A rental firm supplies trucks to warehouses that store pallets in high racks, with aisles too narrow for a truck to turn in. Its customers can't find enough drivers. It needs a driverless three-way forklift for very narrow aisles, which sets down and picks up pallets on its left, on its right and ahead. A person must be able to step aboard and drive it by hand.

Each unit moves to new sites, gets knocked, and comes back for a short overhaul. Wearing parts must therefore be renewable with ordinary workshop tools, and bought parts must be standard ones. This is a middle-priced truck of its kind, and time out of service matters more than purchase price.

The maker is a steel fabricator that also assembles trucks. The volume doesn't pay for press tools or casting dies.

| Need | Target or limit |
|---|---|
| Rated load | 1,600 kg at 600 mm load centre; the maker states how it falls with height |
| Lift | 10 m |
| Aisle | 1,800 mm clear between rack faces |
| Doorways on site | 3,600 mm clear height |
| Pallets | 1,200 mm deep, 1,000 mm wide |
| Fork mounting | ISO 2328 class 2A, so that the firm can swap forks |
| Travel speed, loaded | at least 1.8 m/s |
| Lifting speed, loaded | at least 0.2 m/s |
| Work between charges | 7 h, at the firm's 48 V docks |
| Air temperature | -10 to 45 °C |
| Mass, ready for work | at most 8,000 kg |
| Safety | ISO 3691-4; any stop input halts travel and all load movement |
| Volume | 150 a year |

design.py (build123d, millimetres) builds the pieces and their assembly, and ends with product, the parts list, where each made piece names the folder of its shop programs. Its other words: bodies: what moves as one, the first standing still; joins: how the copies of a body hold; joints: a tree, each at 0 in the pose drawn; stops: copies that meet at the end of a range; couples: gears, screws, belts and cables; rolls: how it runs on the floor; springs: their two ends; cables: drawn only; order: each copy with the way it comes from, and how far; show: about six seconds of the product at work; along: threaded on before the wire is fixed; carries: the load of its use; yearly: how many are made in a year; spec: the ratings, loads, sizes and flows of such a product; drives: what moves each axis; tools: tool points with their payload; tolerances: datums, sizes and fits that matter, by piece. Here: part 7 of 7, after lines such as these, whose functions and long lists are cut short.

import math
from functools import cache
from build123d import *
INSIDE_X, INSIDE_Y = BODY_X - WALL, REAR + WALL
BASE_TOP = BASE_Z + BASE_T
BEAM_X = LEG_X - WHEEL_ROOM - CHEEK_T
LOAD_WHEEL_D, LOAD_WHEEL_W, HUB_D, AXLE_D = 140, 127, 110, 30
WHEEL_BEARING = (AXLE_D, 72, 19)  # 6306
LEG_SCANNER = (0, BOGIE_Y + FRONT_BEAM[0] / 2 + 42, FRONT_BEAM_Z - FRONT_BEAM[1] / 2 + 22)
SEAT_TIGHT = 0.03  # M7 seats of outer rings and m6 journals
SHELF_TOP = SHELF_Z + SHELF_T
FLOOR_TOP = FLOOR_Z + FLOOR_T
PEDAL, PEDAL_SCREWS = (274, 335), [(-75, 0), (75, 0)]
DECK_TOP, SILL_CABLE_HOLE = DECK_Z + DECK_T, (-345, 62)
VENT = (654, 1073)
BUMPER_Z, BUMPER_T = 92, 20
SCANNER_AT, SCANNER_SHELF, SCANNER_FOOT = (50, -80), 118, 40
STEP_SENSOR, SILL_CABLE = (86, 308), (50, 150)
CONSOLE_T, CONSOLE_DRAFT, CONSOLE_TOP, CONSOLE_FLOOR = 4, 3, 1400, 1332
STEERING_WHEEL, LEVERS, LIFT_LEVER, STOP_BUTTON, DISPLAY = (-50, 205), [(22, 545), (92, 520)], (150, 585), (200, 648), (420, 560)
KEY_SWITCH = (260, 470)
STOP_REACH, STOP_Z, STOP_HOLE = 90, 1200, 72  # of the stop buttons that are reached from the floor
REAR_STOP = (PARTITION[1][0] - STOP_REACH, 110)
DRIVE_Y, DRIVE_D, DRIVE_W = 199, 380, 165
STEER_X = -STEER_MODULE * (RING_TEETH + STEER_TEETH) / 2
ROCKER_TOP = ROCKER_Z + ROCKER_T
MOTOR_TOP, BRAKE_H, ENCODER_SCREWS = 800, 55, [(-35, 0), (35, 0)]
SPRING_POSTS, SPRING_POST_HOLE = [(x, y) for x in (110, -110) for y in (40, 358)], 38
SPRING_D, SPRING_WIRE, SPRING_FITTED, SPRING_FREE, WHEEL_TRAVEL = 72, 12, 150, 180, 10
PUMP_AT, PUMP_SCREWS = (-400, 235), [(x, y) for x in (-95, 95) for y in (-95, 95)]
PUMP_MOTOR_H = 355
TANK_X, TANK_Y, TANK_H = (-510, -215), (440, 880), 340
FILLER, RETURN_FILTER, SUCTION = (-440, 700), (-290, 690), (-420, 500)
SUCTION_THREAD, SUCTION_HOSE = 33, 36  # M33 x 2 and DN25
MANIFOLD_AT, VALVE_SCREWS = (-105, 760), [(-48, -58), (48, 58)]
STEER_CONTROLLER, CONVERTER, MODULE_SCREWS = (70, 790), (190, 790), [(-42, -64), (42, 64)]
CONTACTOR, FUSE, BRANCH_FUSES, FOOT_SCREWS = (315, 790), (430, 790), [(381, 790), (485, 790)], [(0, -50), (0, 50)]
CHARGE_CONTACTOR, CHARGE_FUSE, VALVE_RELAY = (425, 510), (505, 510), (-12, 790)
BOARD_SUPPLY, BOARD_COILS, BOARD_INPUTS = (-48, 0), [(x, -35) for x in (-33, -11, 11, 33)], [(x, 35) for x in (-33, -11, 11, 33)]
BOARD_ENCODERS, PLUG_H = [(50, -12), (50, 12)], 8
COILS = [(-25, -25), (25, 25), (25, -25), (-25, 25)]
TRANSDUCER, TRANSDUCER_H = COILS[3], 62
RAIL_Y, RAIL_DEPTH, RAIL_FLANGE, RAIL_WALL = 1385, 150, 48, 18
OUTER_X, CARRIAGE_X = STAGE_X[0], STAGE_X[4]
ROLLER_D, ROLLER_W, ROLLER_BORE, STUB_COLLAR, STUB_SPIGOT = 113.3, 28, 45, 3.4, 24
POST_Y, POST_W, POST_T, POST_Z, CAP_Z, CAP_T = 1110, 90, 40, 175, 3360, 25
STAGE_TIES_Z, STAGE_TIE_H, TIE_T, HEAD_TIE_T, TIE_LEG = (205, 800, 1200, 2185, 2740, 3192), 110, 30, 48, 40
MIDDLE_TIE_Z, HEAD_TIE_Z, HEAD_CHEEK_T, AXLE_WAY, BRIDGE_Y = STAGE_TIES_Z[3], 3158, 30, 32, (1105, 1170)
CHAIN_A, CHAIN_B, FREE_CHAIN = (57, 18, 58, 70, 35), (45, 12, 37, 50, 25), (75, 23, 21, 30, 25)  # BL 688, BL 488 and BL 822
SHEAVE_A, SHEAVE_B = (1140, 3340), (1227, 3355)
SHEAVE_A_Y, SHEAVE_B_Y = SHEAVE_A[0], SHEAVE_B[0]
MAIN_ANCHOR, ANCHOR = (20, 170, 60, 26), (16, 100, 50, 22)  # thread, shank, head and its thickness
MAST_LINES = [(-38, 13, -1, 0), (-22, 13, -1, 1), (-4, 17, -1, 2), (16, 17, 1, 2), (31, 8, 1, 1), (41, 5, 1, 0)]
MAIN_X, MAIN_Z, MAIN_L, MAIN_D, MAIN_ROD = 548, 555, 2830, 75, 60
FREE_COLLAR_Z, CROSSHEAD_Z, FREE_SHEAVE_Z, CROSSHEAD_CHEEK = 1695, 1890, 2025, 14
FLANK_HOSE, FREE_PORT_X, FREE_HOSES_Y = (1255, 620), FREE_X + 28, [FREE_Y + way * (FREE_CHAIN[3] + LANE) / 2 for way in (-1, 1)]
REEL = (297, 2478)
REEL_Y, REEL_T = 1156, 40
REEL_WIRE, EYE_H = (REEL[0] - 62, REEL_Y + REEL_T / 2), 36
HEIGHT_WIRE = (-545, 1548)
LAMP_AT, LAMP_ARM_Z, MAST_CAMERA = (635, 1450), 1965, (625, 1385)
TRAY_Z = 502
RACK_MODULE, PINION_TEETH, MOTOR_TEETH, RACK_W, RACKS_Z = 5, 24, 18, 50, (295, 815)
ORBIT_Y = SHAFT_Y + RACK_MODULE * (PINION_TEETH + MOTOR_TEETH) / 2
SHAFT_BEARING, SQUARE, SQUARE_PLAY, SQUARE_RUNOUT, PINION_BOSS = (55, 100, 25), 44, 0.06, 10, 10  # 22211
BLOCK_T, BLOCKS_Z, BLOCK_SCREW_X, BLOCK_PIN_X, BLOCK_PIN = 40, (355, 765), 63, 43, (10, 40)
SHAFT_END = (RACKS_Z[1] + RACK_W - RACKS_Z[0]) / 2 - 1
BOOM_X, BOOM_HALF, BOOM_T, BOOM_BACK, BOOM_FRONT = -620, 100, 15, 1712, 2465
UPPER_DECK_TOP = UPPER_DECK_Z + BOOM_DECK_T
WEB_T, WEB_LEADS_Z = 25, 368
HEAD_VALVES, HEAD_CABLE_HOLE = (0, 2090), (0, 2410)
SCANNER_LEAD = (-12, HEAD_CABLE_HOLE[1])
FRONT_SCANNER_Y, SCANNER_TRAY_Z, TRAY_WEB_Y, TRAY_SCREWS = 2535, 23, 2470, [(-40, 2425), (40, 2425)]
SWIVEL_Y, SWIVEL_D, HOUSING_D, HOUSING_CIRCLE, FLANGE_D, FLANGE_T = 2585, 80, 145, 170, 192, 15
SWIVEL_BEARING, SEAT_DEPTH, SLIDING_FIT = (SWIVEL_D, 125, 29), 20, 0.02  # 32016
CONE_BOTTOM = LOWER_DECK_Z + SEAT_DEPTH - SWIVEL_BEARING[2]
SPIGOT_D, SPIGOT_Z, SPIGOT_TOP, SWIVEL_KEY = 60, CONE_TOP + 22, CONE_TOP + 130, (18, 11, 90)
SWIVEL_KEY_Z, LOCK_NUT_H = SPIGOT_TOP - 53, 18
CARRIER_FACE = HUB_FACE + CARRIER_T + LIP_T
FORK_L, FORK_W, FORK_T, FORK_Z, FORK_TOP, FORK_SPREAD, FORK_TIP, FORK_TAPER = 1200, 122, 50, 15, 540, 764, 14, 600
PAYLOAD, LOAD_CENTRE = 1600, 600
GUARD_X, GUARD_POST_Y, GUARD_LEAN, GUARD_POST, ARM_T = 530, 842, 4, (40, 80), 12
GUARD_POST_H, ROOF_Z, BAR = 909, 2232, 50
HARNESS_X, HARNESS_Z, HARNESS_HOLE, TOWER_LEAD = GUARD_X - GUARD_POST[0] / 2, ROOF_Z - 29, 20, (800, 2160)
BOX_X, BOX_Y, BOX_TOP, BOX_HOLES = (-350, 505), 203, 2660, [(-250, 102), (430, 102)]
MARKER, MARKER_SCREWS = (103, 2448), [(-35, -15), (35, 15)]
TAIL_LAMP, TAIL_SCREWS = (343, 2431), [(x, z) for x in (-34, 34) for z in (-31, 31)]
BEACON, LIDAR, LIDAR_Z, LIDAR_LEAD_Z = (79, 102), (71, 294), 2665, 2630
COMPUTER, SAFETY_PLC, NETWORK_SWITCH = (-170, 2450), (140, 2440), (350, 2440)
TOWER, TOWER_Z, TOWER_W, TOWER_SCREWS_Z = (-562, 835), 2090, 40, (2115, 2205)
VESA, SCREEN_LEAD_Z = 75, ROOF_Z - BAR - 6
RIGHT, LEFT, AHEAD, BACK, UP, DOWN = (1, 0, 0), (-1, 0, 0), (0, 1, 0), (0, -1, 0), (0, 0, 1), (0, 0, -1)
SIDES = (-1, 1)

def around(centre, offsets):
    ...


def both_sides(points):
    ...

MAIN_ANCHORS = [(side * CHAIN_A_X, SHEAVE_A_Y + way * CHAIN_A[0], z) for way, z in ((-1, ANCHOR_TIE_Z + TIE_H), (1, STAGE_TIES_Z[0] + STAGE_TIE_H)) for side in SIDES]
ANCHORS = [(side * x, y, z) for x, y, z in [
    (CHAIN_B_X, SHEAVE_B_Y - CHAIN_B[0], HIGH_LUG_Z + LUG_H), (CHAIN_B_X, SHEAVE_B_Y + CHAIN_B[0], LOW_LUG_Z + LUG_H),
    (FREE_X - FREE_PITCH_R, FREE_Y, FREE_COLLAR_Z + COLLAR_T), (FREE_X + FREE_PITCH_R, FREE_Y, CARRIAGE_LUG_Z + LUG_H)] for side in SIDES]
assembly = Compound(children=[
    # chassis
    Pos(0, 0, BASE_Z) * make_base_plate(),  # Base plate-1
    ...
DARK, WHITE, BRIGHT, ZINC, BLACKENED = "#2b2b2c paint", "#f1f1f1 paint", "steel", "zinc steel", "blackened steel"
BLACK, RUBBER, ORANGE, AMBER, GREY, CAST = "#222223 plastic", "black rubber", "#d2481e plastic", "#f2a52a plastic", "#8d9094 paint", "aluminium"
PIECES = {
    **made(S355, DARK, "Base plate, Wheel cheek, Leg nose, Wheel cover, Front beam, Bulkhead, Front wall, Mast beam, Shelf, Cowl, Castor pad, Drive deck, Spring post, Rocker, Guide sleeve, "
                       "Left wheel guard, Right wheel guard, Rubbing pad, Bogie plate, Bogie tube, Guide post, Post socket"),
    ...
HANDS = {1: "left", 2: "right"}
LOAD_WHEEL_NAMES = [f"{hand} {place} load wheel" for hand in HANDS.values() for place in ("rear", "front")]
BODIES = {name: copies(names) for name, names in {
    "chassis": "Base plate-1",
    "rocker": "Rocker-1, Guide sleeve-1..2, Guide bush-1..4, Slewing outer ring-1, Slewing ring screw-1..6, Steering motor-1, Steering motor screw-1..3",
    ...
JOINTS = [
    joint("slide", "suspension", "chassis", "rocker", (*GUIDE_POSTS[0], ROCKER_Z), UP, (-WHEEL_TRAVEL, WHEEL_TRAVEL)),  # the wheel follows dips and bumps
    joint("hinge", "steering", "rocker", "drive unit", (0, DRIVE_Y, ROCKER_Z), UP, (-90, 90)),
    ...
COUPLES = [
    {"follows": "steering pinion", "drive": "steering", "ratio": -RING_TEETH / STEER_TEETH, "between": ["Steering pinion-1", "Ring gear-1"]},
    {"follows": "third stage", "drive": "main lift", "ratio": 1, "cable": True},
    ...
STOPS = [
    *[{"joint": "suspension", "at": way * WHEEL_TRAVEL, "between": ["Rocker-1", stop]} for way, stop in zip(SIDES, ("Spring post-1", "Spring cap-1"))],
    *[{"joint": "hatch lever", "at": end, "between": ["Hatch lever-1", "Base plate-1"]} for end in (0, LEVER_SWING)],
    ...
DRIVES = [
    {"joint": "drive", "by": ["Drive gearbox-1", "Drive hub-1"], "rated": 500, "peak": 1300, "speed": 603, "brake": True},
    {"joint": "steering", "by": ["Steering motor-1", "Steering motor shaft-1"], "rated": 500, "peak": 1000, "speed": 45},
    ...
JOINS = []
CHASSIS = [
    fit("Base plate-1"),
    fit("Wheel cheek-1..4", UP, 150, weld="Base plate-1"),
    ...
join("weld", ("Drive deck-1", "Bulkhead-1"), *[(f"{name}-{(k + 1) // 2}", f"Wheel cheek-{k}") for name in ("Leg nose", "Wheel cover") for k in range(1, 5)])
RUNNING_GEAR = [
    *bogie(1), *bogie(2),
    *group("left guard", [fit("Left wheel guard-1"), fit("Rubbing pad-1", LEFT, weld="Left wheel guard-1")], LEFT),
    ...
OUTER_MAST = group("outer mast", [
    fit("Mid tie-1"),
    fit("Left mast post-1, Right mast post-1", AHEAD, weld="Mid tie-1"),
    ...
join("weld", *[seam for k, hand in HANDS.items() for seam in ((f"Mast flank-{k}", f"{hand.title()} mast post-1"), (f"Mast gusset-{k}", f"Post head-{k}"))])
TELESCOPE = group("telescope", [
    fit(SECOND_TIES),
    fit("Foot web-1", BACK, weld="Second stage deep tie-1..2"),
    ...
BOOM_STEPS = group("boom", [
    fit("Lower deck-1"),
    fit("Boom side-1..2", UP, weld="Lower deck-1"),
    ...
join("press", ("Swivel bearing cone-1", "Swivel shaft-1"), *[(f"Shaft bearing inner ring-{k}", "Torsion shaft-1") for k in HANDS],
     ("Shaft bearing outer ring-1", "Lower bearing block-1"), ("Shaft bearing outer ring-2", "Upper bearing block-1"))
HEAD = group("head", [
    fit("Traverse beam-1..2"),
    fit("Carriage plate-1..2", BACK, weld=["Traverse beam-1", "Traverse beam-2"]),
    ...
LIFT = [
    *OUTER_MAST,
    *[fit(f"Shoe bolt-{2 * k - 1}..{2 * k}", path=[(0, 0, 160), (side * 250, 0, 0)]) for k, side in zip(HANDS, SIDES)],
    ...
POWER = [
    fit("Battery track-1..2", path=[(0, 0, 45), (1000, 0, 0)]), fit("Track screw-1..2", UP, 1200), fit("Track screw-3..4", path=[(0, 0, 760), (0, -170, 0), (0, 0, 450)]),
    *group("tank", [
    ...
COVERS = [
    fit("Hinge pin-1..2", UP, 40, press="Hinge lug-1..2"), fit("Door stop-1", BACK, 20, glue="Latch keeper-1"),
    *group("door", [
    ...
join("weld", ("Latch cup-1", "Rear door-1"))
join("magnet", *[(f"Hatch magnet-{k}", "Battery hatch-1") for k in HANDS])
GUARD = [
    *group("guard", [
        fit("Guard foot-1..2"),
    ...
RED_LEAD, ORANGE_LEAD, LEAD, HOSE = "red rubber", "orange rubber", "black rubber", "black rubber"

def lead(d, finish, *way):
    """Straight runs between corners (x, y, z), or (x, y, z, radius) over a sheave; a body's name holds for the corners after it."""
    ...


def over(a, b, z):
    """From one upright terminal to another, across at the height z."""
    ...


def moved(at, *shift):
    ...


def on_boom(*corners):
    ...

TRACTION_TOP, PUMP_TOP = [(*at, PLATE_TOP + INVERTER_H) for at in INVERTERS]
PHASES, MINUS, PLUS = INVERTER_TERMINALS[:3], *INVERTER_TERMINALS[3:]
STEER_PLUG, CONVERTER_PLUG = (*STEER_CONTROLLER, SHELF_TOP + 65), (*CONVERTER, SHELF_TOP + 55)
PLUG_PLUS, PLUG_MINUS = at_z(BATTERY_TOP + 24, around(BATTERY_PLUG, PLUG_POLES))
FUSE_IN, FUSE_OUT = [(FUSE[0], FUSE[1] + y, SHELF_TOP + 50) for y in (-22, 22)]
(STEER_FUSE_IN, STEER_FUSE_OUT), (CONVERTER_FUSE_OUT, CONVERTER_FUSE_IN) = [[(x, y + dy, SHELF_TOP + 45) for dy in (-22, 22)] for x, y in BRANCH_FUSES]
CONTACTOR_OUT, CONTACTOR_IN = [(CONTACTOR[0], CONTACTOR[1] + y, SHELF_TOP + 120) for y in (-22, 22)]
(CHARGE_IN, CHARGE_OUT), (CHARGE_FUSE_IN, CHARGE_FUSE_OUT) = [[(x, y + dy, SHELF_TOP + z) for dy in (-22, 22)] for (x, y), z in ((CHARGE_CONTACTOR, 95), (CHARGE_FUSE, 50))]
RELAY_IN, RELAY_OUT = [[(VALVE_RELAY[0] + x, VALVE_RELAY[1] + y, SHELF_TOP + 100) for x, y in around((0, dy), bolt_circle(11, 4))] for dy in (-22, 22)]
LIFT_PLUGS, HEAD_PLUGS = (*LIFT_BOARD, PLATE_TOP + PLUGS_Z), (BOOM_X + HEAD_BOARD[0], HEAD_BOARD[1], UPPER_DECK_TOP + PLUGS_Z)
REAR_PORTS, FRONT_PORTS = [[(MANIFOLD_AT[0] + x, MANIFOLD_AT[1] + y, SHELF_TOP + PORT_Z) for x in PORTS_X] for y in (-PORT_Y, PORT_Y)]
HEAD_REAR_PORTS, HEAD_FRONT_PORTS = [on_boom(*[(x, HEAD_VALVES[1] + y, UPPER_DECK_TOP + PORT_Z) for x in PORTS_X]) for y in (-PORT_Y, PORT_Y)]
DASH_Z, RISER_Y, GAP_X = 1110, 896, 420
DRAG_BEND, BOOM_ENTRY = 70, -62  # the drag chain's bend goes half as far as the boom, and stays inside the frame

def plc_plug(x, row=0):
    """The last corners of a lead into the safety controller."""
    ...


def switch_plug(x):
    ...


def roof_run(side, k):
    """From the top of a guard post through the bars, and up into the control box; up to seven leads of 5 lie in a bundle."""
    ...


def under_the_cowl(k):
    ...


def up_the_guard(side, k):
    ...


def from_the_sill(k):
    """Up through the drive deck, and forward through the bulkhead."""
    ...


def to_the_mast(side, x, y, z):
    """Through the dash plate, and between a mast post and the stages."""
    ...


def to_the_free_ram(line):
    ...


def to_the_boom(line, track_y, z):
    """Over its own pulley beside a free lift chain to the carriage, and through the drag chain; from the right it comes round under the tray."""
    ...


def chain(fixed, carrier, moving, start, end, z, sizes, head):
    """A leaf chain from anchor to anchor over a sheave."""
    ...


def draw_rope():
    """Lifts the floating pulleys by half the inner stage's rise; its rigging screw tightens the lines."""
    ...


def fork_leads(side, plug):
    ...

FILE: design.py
CHAINS = [
    *[strand for k in (0, 1) for strand in chain("chassis", "second stage", "third stage", MAIN_ANCHORS[k], MAIN_ANCHORS[k + 2], SHEAVE_A[1], CHAIN_A, MAIN_ANCHOR[2])],
    *[strand for k in (0, 1) for strand in chain("second stage", "third stage", "inner stage", ANCHORS[k], ANCHORS[k + 2], SHEAVE_B[1], CHAIN_B, ANCHOR[2])],
    *[strand for k, hand in HANDS.items() for strand in chain("inner stage", f"{hand} free ram", "carriage", ANCHORS[k + 3], ANCHORS[k + 5], FREE_SHEAVE_Z, FREE_CHAIN, ANCHOR[2])],
    draw_rope(),
    # the drag chain, and the encoders' draw wires
    lead(28, BLACK, "carriage", (-40, 1628, TRAY_Z + 20), (DRAG_BEND, 1628, TRAY_Z + 20), (DRAG_BEND, 1628, 690), "boom", (BOOM_X - 25, 1628, 690)),
    lead(1.5, BRIGHT, (*HEIGHT_WIRE, BASE_TOP + 443), "carriage", (*HEIGHT_WIRE, 800)),
    *[lead(1.5, BRIGHT, (*at, BASE_TOP + EYE_H + 1), "second stage", (*at, REEL[1] - 100)) for at in both_sides([REEL_WIRE])],
]

# Oil runs from the tank through the pump to the lift manifold, from there to the rams and the head's valves, and back through the filter.
# Hoses end in 24 degree cone fittings, and leads in lugs or plugs; each is drawn plain up to its port
# Up the mast they are thermoplastic mast hose for 250 bar, which runs over a radius of 50: DN10 (17 outside) to the free rams, and DN6 (13 outside) to the head.
# The pump draws through a wire-spiral suction hose DN25, which bends to a radius of 75.
GEAR_PUMP_Z, TANK_TOP = DECK_TOP + PUMP_MOTOR_H + 60, SHELF_TOP + TANK_H + 6
HOSES = [
    lead(SUCTION_HOSE, HOSE, (SUCTION[0], SUCTION[1] - 40, TANK_TOP + 28), (SUCTION[0], 380, TANK_TOP + 28), (PUMP_AT[0], 380, GEAR_PUMP_Z), (PUMP_AT[0], PUMP_AT[1] + 58, GEAR_PUMP_Z)),
    lead(19, HOSE, (PUMP_AT[0], PUMP_AT[1] - 58, GEAR_PUMP_Z), (PUMP_AT[0], 100, GEAR_PUMP_Z), (PUMP_AT[0], 100, 1035), (-175, 330, 1035), (-175, 602, 1035), moved(REAR_PORTS[0], 0, -70), REAR_PORTS[0]),
    lead(19, HOSE, REAR_PORTS[1], moved(REAR_PORTS[1], 0, -70), (REAR_PORTS[1][0], 602, 1100), (-150, RETURN_FILTER[1], TANK_TOP + 25), (RETURN_FILTER[0] + 58, RETURN_FILTER[1], TANK_TOP + 25)),
    *[lead(16, HOSE, port, (port[0], RISER_Y, port[2]), *to_the_mast(side, port[0] + 35, FLANK_HOSE[0], DASH_Z), (side * GAP_X, *FLANK_HOSE), (side * MAIN_X, *FLANK_HOSE),
           (side * MAIN_X, RAIL_Y - MAIN_D / 2, FLANK_HOSE[1])) for side, port in zip(SIDES, FRONT_PORTS)],
    lead(17, HOSE, FRONT_PORTS[3], (FRONT_PORTS[3][0], RISER_Y, FRONT_PORTS[3][2]), *to_the_free_ram(3)),
    lead(17, HOSE, REAR_PORTS[3], moved(REAR_PORTS[3], 0, -60), (-45, 612, 1075), (-4, 780, DASH_Z), *to_the_free_ram(2)),
    lead(13, HOSE, FRONT_PORTS[2], (FRONT_PORTS[2][0], RISER_Y, FRONT_PORTS[2][2]), *to_the_boom(0, 1607, 704),
         *on_boom((BOOM_ENTRY, 1955, 704)), moved(HEAD_REAR_PORTS[0], 0, -47), HEAD_REAR_PORTS[0]),
    lead(13, HOSE, REAR_PORTS[2], moved(REAR_PORTS[2], 0, -50), (-80, 622, 1075), (-30, 800, DASH_Z), *to_the_boom(1, 1649, 676),
         *on_boom((BOOM_ENTRY, 1935, 676)), moved(HEAD_REAR_PORTS[1], 0, -47), HEAD_REAR_PORTS[1]),
    *[lead(11, HOSE, "boom", port, moved(port, 0, -40), *on_boom((x, ORBIT_Y + 97, 715), (x, ORBIT_Y + 58, 715))) for port, x in zip(HEAD_REAR_PORTS[2:], (-8, 20))],
    *[lead(11, HOSE, "boom", port, moved(port, 0, 45), moved(port, 0, 110, 105), (port[0], SWIVEL_Y - 92, port[2] + 105)) for port in HEAD_FRONT_PORTS[1:3]],
]

# Supply rails
#   48 V, 480 A when it lifts and drives at once: battery, plug (640 A), fuse (500 A) and main contactor (600 A), on 95 mm2. The controllers share a limit of 500 A
#   on the battery's current; their peaks below are the motors' phase currents, at part voltage.
#   The charging contacts join behind the fuse, on 50 mm2, through a 200 A fuse and the charge contactor, which the traction controller closes only at the dock.
#   24 V, 25 A: the DC converter, which is fed ahead of the main contactor through a 50 A fuse, and turned on by the key switch.
# Drivers
#   Traction motor (350 A peak, 3 x 35 mm2), its brake and its encoder: the traction controller.
#   Pump motor (550 A peak, 3 x 50 mm2), and the pressure transducer that weighs the load: the pump controller.
#   Steering motor (50 A, 6 mm2) and its encoder: the steering controller, behind a 50 A fuse.
#   Lift valves (1.25 A each, each through a path of the valve relay), work lamp, lift and height encoders, step sensor: the valve driver board in the body.
#   Head valves, traverse and swivel encoders: the valve driver board in the boom, on one cable of CAN and 24 V, through the relay's fourth path.
#   The four stop buttons in series, dead-man pedal, the three scanners and the contact edge: two-channel inputs of the safety controller, each on its own lead. In manual the pedal must be down;
#   in automatic it must be up. The controller drops the main contactor and the valve relay: the brake then closes, and every valve shuts, whatever the boards do.
#   Tower, beacon and markers: outputs of the safety controller. Lidar, cameras and computer: the network switch, which powers them. The fan: the converter.
POWER_LEADS = [
    lead(18, RED_LEAD, *over(PLUG_PLUS, FUSE_IN, 990)), lead(18, RED_LEAD, *over(FUSE_OUT, CONTACTOR_IN, 1030)),
    lead(18, RED_LEAD, *over(CONTACTOR_OUT, moved(PUMP_TOP, *PLUS), 1030)), lead(18, RED_LEAD, *over(moved(PUMP_TOP, *PLUS), moved(TRACTION_TOP, *PLUS), 1005)),
    lead(18, LEAD, *over(PLUG_MINUS, moved(PUMP_TOP, *MINUS), 1075)), lead(18, LEAD, *over(moved(PUMP_TOP, *MINUS), moved(TRACTION_TOP, *MINUS), 1035)),
    lead(6, RED_LEAD, *over(CONTACTOR_OUT, STEER_FUSE_IN, 1000)), lead(6, RED_LEAD, *over(FUSE_OUT, CONVERTER_FUSE_IN, 935)),
    *[lead(6, finish, *over(start, moved(end, x), 980 + x)) for finish, x, starts in ((RED_LEAD, 28, (STEER_FUSE_OUT, CONVERTER_FUSE_OUT)), (LEAD, 16, [moved(TRACTION_TOP, *MINUS)] * 2))
      for start, end in zip(starts, (STEER_PLUG, CONVERTER_PLUG))],
    *[lead(14, finish, (from_the_sill(k)[0][0], INSIDE_Y + 24, 200), (from_the_sill(k)[0][0], 64, 200), *from_the_sill(k), (*end[:2], 1150), end)
      for k, (finish, end) in enumerate(((RED_LEAD, CHARGE_IN), (LEAD, moved(TRACTION_TOP, *MINUS))))],
    lead(14, RED_LEAD, *over(CHARGE_OUT, CHARGE_FUSE_IN, 1000)), lead(14, RED_LEAD, CHARGE_FUSE_OUT, moved(CHARGE_FUSE_OUT, 0, 0, 90), (460, 720, 1060), moved(FUSE_OUT, 0, 0, 160), FUSE_OUT),
    *[lead(12, ORANGE_LEAD, "drive unit", (x / 2, DRIVE_Y + 86, MOTOR_TOP), (x / 2, DRIVE_Y + 86, 930), (x / 4, DRIVE_Y, 1040), "chassis", (x / 4, DRIVE_Y, 1190), (TRACTION_TOP[0] + x, TRACTION_TOP[1] + y, 1190),
           moved(TRACTION_TOP, x, y)) for x, y in PHASES],
    *[lead(14, ORANGE_LEAD, (PUMP_AT[0] + 113, PUMP_AT[1] - x / 2, DECK_TOP + 300), (PUMP_AT[0] + 113, PUMP_AT[1] - x / 2, 1100 + x / 3), (-120, 450, 1100 + x / 3), (PUMP_TOP[0] + x, PUMP_TOP[1] + y, 1100 + x / 3),
           moved(PUMP_TOP, x, y)) for x, y in PHASES],
    lead(10, ORANGE_LEAD, "rocker", (STEER_X, DRIVE_Y, ROCKER_TOP + 320), (STEER_X, DRIVE_Y, 980), "chassis", (-10, 450, 980), (10, 700, 980), (STEER_PLUG[0] - 28, STEER_PLUG[1], 980), moved(STEER_PLUG, -28)),
]

SIGNAL_LEADS = [
    # drive brake and encoder
    *[lead(6, LEAD, "drive unit", (0, DRIVE_Y - r, z), (0, DRIVE_Y - r - 25, z), (0, DRIVE_Y - r - 25, 950), (x, DRIVE_Y - 12, 1040), "chassis", (x, DRIVE_Y - 12, 1215), (TRACTION_TOP[0] + x, TRACTION_TOP[1], 1215),
           moved(TRACTION_TOP, x)) for x, r, z in ((-4, 80, MOTOR_TOP + 40), (4, 42, MOTOR_TOP + 77))],
    # 24 V and CAN in the body
    lead(6, LEAD, *over(moved(CONVERTER_PLUG, -28), moved(LIFT_PLUGS, *BOARD_SUPPLY), 1060)), lead(6, LEAD, *over(moved(TRACTION_TOP, 22), moved(PUMP_TOP, -22), 975)),
    lead(6, LEAD, *over(moved(TRACTION_TOP, -22), moved(STEER_PLUG, -14), 985)), lead(6, LEAD, *over(moved(TRACTION_TOP, -14), moved(LIFT_PLUGS, *BOARD_SUPPLY), 975)),
    lead(4, LEAD, (INSIDE_X - 25, VENT[0] + 60, VENT[1] - 20), (INSIDE_X - 25, 850, VENT[1] - 20), (CONVERTER[0], CONVERTER[1], VENT[1] - 10), CONVERTER_PLUG),
    *[lead(5, LEAD, *over(moved(LIFT_PLUGS, *plug), terminal, 1000 + 8 * k)) for k, (plug, terminal) in enumerate(zip([*BOARD_COILS[:3], BOARD_SUPPLY], RELAY_IN))],
    *[lead(5, LEAD, *over(terminal, (*around(MANIFOLD_AT, [coil])[0], SHELF_TOP + 159), 1040 + 8 * k)) for k, (terminal, coil) in enumerate(zip(RELAY_OUT, COILS[:3]))],
    lead(5, LEAD, *over((*around(MANIFOLD_AT, [TRANSDUCER])[0], SHELF_TOP + 90 + TRANSDUCER_H), moved(PUMP_TOP, -18, 8), 1150)),
    lead(4, LEAD, *over((CHARGE_CONTACTOR[0] - 20, CHARGE_CONTACTOR[1], SHELF_TOP + 80), moved(TRACTION_TOP, 22, -8), 1055)),
    # controls
    lead(6, LEAD, (*STEERING_WHEEL, CONSOLE_FLOOR), (*STEERING_WHEEL, 1240), (STEER_PLUG[0], 450, 1240), (*STEER_PLUG[:2], 1200), STEER_PLUG),
    *[lead(6, LEAD, *over((*at, CONSOLE_FLOOR), moved(top, x), 1130)) for at, top, x in zip([*LEVERS, LIFT_LEVER, DISPLAY], [PUMP_TOP] * 4, (-12, 0, 12, 22))],
    lead(4, LEAD, *over((*KEY_SWITCH, CONSOLE_FLOOR), moved(CONVERTER_PLUG, 7), 1170)),
    # body to control box
    lead(5, LEAD, moved(CONVERTER_PLUG, -14), (CONVERTER[0] - 14, CONVERTER[1], under_the_cowl(0)), *up_the_guard(1, 0)[1:], *plc_plug(30)),
    lead(5, LEAD, moved(TRACTION_TOP, 14), (TRACTION_TOP[0] + 14, TRACTION_TOP[1], under_the_cowl(1)), *up_the_guard(1, 1), *plc_plug(22)),
    lead(4, LEAD, *[(CONTACTOR[0] - x, CONTACTOR[1], z) for x, z in ((35, SHELF_TOP + 70), (55, SHELF_TOP + 70), (55, under_the_cowl(2)))], *up_the_guard(1, 2)[1:], *plc_plug(14)),
    lead(5, LEAD, (VALVE_RELAY[0] + 16, VALVE_RELAY[1], SHELF_TOP + 85), (VALVE_RELAY[0] + 16, VALVE_RELAY[1], under_the_cowl(4)), *up_the_guard(-1, 4), *plc_plug(-30, 1)),
    lead(5, LEAD, (*STOP_BUTTON, CONSOLE_FLOOR), (*STOP_BUTTON, under_the_cowl(0)), *up_the_guard(-1, 0), *plc_plug(-30)),
    # the other stop buttons, in series with the console's
    lead(5, LEAD, (*REAR_STOP, STOP_Z), (REAR_STOP[0], 450, STOP_Z), *[(STOP_BUTTON[0] - 6, STOP_BUTTON[1], z) for z in (STOP_Z, CONSOLE_FLOOR)]),
    *[lead(5, LEAD, *[(side * (OUTER_X + STOP_REACH), y, z) for y, z in ((POST_Y + POST_W / 2, STOP_Z), (POST_Y + POST_W / 2, 1120), (1075, 1120))], (side * 100, 1075, 1120), (side * 100, RISER_Y, 1120),
           (*at, under_the_cowl(0)), (*at, CONSOLE_FLOOR)) for side, at in zip(SIDES, around(STOP_BUTTON, [(0, 6), (6, 0)]))],
    lead(5, LEAD, (SILL_CABLE[0] + 5, SCANNER_AT[1] + 40, SILL_CABLE[1]), (SILL_CABLE[0] + 5, INSIDE_Y + 3, SILL_CABLE[1]), (-105, INSIDE_Y + 3, SILL_CABLE[1]), (-105, 30, 260), *from_the_sill(2),
         (-170, 620, under_the_cowl(1)), *up_the_guard(-1, 1), *plc_plug(-22)),
    lead(4, LEAD, (346, -132, BUMPER_Z + BUMPER_T + 2), (346, INSIDE_Y + 4, BUMPER_Z + BUMPER_T + 2), (-112, INSIDE_Y + 4, BUMPER_Z + BUMPER_T + 2), (-112, 30, 270), *from_the_sill(3),
         (-160, 620, under_the_cowl(2)), *up_the_guard(-1, 2), *plc_plug(-14)),
    lead(4, LEAD, (*PEDAL, FLOOR_TOP), (*PEDAL, 318), (PEDAL[0], 4, 318), (-150, 4, 318), (-280, 40, 300), *from_the_sill(5), (-150, 620, under_the_cowl(5)), *up_the_guard(-1, 5), *plc_plug(-22, 1)),
    lead(5, LEAD, moved(LEG_SCANNER, 40, -25, 20), moved(LEG_SCANNER, 80, -25, 20), moved(LEG_SCANNER, 130, -39, 20), moved(LEG_SCANNER, BEAM_X - 4, -39, 20), moved(LEG_SCANNER, BEAM_X - 4, -39, 68),
         (BEAM_X - 4, 1590, LEG_SCANNER[2] + 68), (GAP_X, 1530, LEG_SCANNER[2] + 68), (GAP_X, 1280, LEG_SCANNER[2] + 68), *to_the_mast(1, 110, 1280, 1141)[::-1], (110, 845, under_the_cowl(5)),
         *up_the_guard(1, 5)[1:], *plc_plug(22, 1)),
    lead(4, LEAD, (STEP_SENSOR[0], INSIDE_Y, STEP_SENSOR[1]), (STEP_SENSOR[0], 12, STEP_SENSOR[1]), (-150, 12, 280), *from_the_sill(4), (*moved(LIFT_PLUGS, *BOARD_INPUTS[0])[:2], 1100), moved(LIFT_PLUGS, *BOARD_INPUTS[0])),
    # control box
    lead(5, LEAD, *plc_plug(6)[::-1], *switch_plug(-28)),
    lead(6, LEAD, *switch_plug(-16)[::-1], (COMPUTER[0] + 60, 100, 2330), (COMPUTER[0] + 60, 170, 2330), (COMPUTER[0] + 60, 170, COMPUTER[1] - 80)),
    lead(6, LEAD, *switch_plug(-4)[:0:-1], (NETWORK_SWITCH[0] - 4, 100, LIDAR_LEAD_Z), (LIDAR[0], 100, LIDAR_LEAD_Z), (*LIDAR, LIDAR_LEAD_Z), (*LIDAR, LIDAR_Z)),

    lead(6, LEAD, (COMPUTER[0] - 60, 170, COMPUTER[1] - 80), (COMPUTER[0] - 60, 170, 2320), (BOX_HOLES[0][0], 116, 2280), (BOX_HOLES[0][0], 116, SCREEN_LEAD_Z), (BOX_HOLES[0][0], 200, SCREEN_LEAD_Z),
         (-205, 270, SCREEN_LEAD_Z), (-205, 318, SCREEN_LEAD_Z), (-205, 318, 2125), (-150, 318, 2055), (-160, 318, 2003), (-126, 318, 1997)),
    *[lead(4, LEAD, (x, *MARKER), (x - side * 30, *MARKER), (x - side * 30, 60, 2380), *plc_plug(side * 34)[1:]) for side, x in zip(SIDES, BOX_X)],
    lead(4, LEAD, (TAIL_LAMP[0], 2, TAIL_LAMP[1]), (TAIL_LAMP[0], 40, TAIL_LAMP[1]), (TAIL_LAMP[0] - 60, 40, 2330), *plc_plug(0)),
    lead(4, LEAD, (*BEACON, ROOF_Z), (*BEACON, 2320), *plc_plug(-6)),
    lead(5, LEAD, (TOWER[0] + TOWER_W / 2, *TOWER_LEAD), (3.5 - HARNESS_X, *TOWER_LEAD), *roof_run(-1, 3), *plc_plug(-10)),
    # outer mast
    *[lead(5, LEAD, *switch_plug(20 + 8 * side)[::-1], *up_the_guard(1, k)[:0:-1], (90 + 8 * side, 845, under_the_cowl(k)), *to_the_mast(side, 90 + 8 * side, 1228, 1132), (side * GAP_X, 1228, 1940),
           (side * 520, 1228, 1940), (side * MAST_CAMERA[0], 1310, 1940), (side * MAST_CAMERA[0], MAST_CAMERA[1] - 32, 1940)) for side, k in zip(SIDES, (3, 4))],
    lead(5, LEAD, moved(LIFT_PLUGS, *BOARD_COILS[3]), (*moved(LIFT_PLUGS, *BOARD_COILS[3])[:2], 1088), *to_the_mast(-1, -52, 1238, 1088), (-GAP_X, 1238, 1952), (-540, 1238, 1952), (-660, 1340, 1952),
         (-660, 1440, 1952), (-LAMP_AT[0], LAMP_AT[1] + 35, 1952), (-LAMP_AT[0], LAMP_AT[1] + 35, LAMP_ARM_Z + 32)),
    lead(6, LEAD, moved(LIFT_PLUGS, *BOARD_ENCODERS[0]), (*moved(LIFT_PLUGS, *BOARD_ENCODERS[0])[:2], 1132), *to_the_mast(-1, -42, 1280, 1132), (-GAP_X, 1280, 145), (-GAP_X, 1490, 145), (-GAP_X, HEIGHT_WIRE[1], 160),
         (HEIGHT_WIRE[0] + 48, HEIGHT_WIRE[1], 160)),
    # a hanging loop to the second stage's encoders
    lead(6, LEAD, moved(LIFT_PLUGS, *BOARD_ENCODERS[1]), (*moved(LIFT_PLUGS, *BOARD_ENCODERS[1])[:2], 1088), (60, RISER_Y, 1088), (60, 1100, 1088), (395, 1100, 1088), (395, 1100, 2710), (350, 1116, 2710),
         "second stage", (350, 1116, 1120), (305, 1116, 1120), *over((305, 1116, 2300), (305, REEL_Y + REEL_T / 2, REEL[1] + 88), 2600)[1:]),
    lead(6, LEAD, "second stage", *over((285, REEL_Y + REEL_T / 2, REEL[1] + 88), (200, SHEAVE_A_Y, MIDDLE_TIE_Z + STAGE_TIE_H + 4), 2595), *over((-200, SHEAVE_A_Y, MIDDLE_TIE_Z + STAGE_TIE_H + 4), (-285, REEL_Y + REEL_T / 2, REEL[1] + 88), 2595)),
    # to the head, and in it
    lead(8, LEAD, RELAY_OUT[3], moved(RELAY_OUT[3], 0, 0, 90), (MAST_LINES[4][0], 850, DASH_Z), *to_the_boom(4, 1624, 690), *on_boom((BOOM_ENTRY, 2200, 690)),
         (*moved(HEAD_PLUGS, *BOARD_SUPPLY)[:2], 690), moved(HEAD_PLUGS, *BOARD_SUPPLY)),
    *[lead(5, LEAD, "boom", *over(moved(HEAD_PLUGS, *plug), (BOOM_X + x, HEAD_VALVES[1] + y, UPPER_DECK_TOP + 159), 730)) for plug, (x, y) in zip(BOARD_COILS, sorted(COILS))],
    lead(6, LEAD, "boom", *on_boom((0, ORBIT_Y + 42, 578), (0, 1935, 578), (72, 1960, 578), (72, 2215, 578)), (*moved(HEAD_PLUGS, *BOARD_ENCODERS[0])[:2], 640), moved(HEAD_PLUGS, *BOARD_ENCODERS[0])),
    lead(6, LEAD, "boom", *on_boom((0, SWIVEL_Y - 42, 777), (0, 2400, 777)), (*moved(HEAD_PLUGS, *BOARD_ENCODERS[1])[:2], 777), moved(HEAD_PLUGS, *BOARD_ENCODERS[1])),
    lead(5, LEAD, *plc_plug(30, 1)[::-1], *up_the_guard(1, 6)[:0:-1], (MAST_LINES[5][0], GUARD_POST_Y, under_the_cowl(6)), (MAST_LINES[5][0], GUARD_POST_Y, DASH_Z), *to_the_boom(5, 1634, 680),
         *on_boom((BOOM_ENTRY - 8, 1900, 660), (BOOM_ENTRY - 8, 2340, 660), (*SCANNER_LEAD, 640), (*SCANNER_LEAD, 260)),
         *on_boom((-12, 2180, 260), (-12, 2180, 140), (0, 2420, 140), (0, 2420, SCANNER_TRAY_Z + 25), (0, FRONT_SCANNER_Y - 40, SCANNER_TRAY_Z + 25))),
    *[cable for side, plug in zip(SIDES, BOARD_INPUTS[2:]) for cable in fork_leads(side, moved(HEAD_PLUGS, *plug))],
]

product = {
    "name": "Autonomous very narrow aisle forklift",
    "yearly": 150,
    "pieces": PIECES,
    "bodies": BODIES,
    "joins": JOINS,
    "joints": JOINTS,
    "couples": COUPLES,
    "stops": STOPS,
    "drives": DRIVES,
    "springs": [{"copy": f"Drive spring-{k}", "from": ["rocker", [x, y, ROCKER_TOP]], "to": ["chassis", [x, y, ROCKER_TOP + SPRING_FITTED]]} for k, (x, y) in enumerate(SPRING_POSTS, 1)],
    "rolls": {"along": list(AHEAD), "driven_by": "drive",
              "wheels": [["drive", "Drive wheel-1"], *[[f"{hand} castor wheel", f"Castor wheel-{k}"] for k, hand in HANDS.items()],
                         *[[name, f"Load tyre-{k}"] for k, name in enumerate(LOAD_WHEEL_NAMES, 1)]]},
    "tools": [{"on": "Fork-1", "at": [BOOM_X + CARRIER_FACE + FORK_T + LOAD_CENTRE, SWIVEL_Y, FORK_Z + FORK_T], "payload_kg": PAYLOAD}],
    "cables": CHAINS + HOSES + POWER_LEADS + SIGNAL_LEADS,
    "order": CHASSIS + RUNNING_GEAR + LIFT + POWER + COVERS + GUARD,
    "show": [
        {"move": {"steering": 40, "free lift": 400}, "seconds": 0.7},
        {"move": {"steering": 0}, "seconds": 0.5},
        {"move": {"drive": 240, "traverse": 1240, "swivel": 180}, "seconds": 1.8},
        {"move": {"free lift": 2500}, "seconds": 1.2},
        {"move": {"main lift": 600}, "seconds": 1},
        {"move": {"traverse": 0}, "seconds": 1},
        {"move": {"main lift": 560}, "seconds": 0.3},
        {"move": {"traverse": 1240}, "seconds": 1},
    ],
    "carries": [{"on": ["Fork-1", "Fork-2"], "newtons": round(9.81 * PAYLOAD)}],
    "tolerances": {name: {"general": "ISO 2768-mK", "features": [{"at": list(at), "size": size} for at, size in features]} for name, features in {
        "Load wheel hub": [(((WHEEL_BEARING[1] - SEAT_TIGHT) / 2, 0, way * (LOAD_WHEEL_W - WHEEL_BEARING[2]) / 2), "H7") for way in SIDES],
        "Load axle": [(((AXLE_D - SLIDING_FIT) / 2, 0, 0), "h6")],
        "Swivel housing": [(((SWIVEL_BEARING[1] - SEAT_TIGHT) / 2, 0, -SEAT_DEPTH / 2), "H7")],
        "Swivel shaft": [((-d / 2, 0, z), "h6") for d, z in ((SWIVEL_D + SEAT_TIGHT, CONE_BOTTOM + 10), (SWIVEL_D - SLIDING_FIT, WEB_LEADS_Z), (SPIGOT_D - SLIDING_FIT, SWIVEL_KEY_Z))],
        "Carrier hub": [((SWIVEL_D / 2, 0, 0), "H7")],
        "Torsion shaft": [(((SHAFT_BEARING[0] + SEAT_TIGHT) / 2, 0, way * (SHAFT_END - RACK_W - PINION_BOSS - 10)), "h6") for way in SIDES],
        **{f"{level} bearing block": [(((SHAFT_BEARING[1] - SEAT_TIGHT) / 2, 0, BLOCK_T - 10), "H7")] for level in ("Lower", "Upper")},
        "Roller stub": [(((ROLLER_BORE + SEAT_TIGHT) / 2, 0, STUB_COLLAR + 10), "h6")],
    }.items()},
    "spec": {"grams": 6185000, "volts": 48, "run_hours": 7, "celsius": [-10, 45]},
}
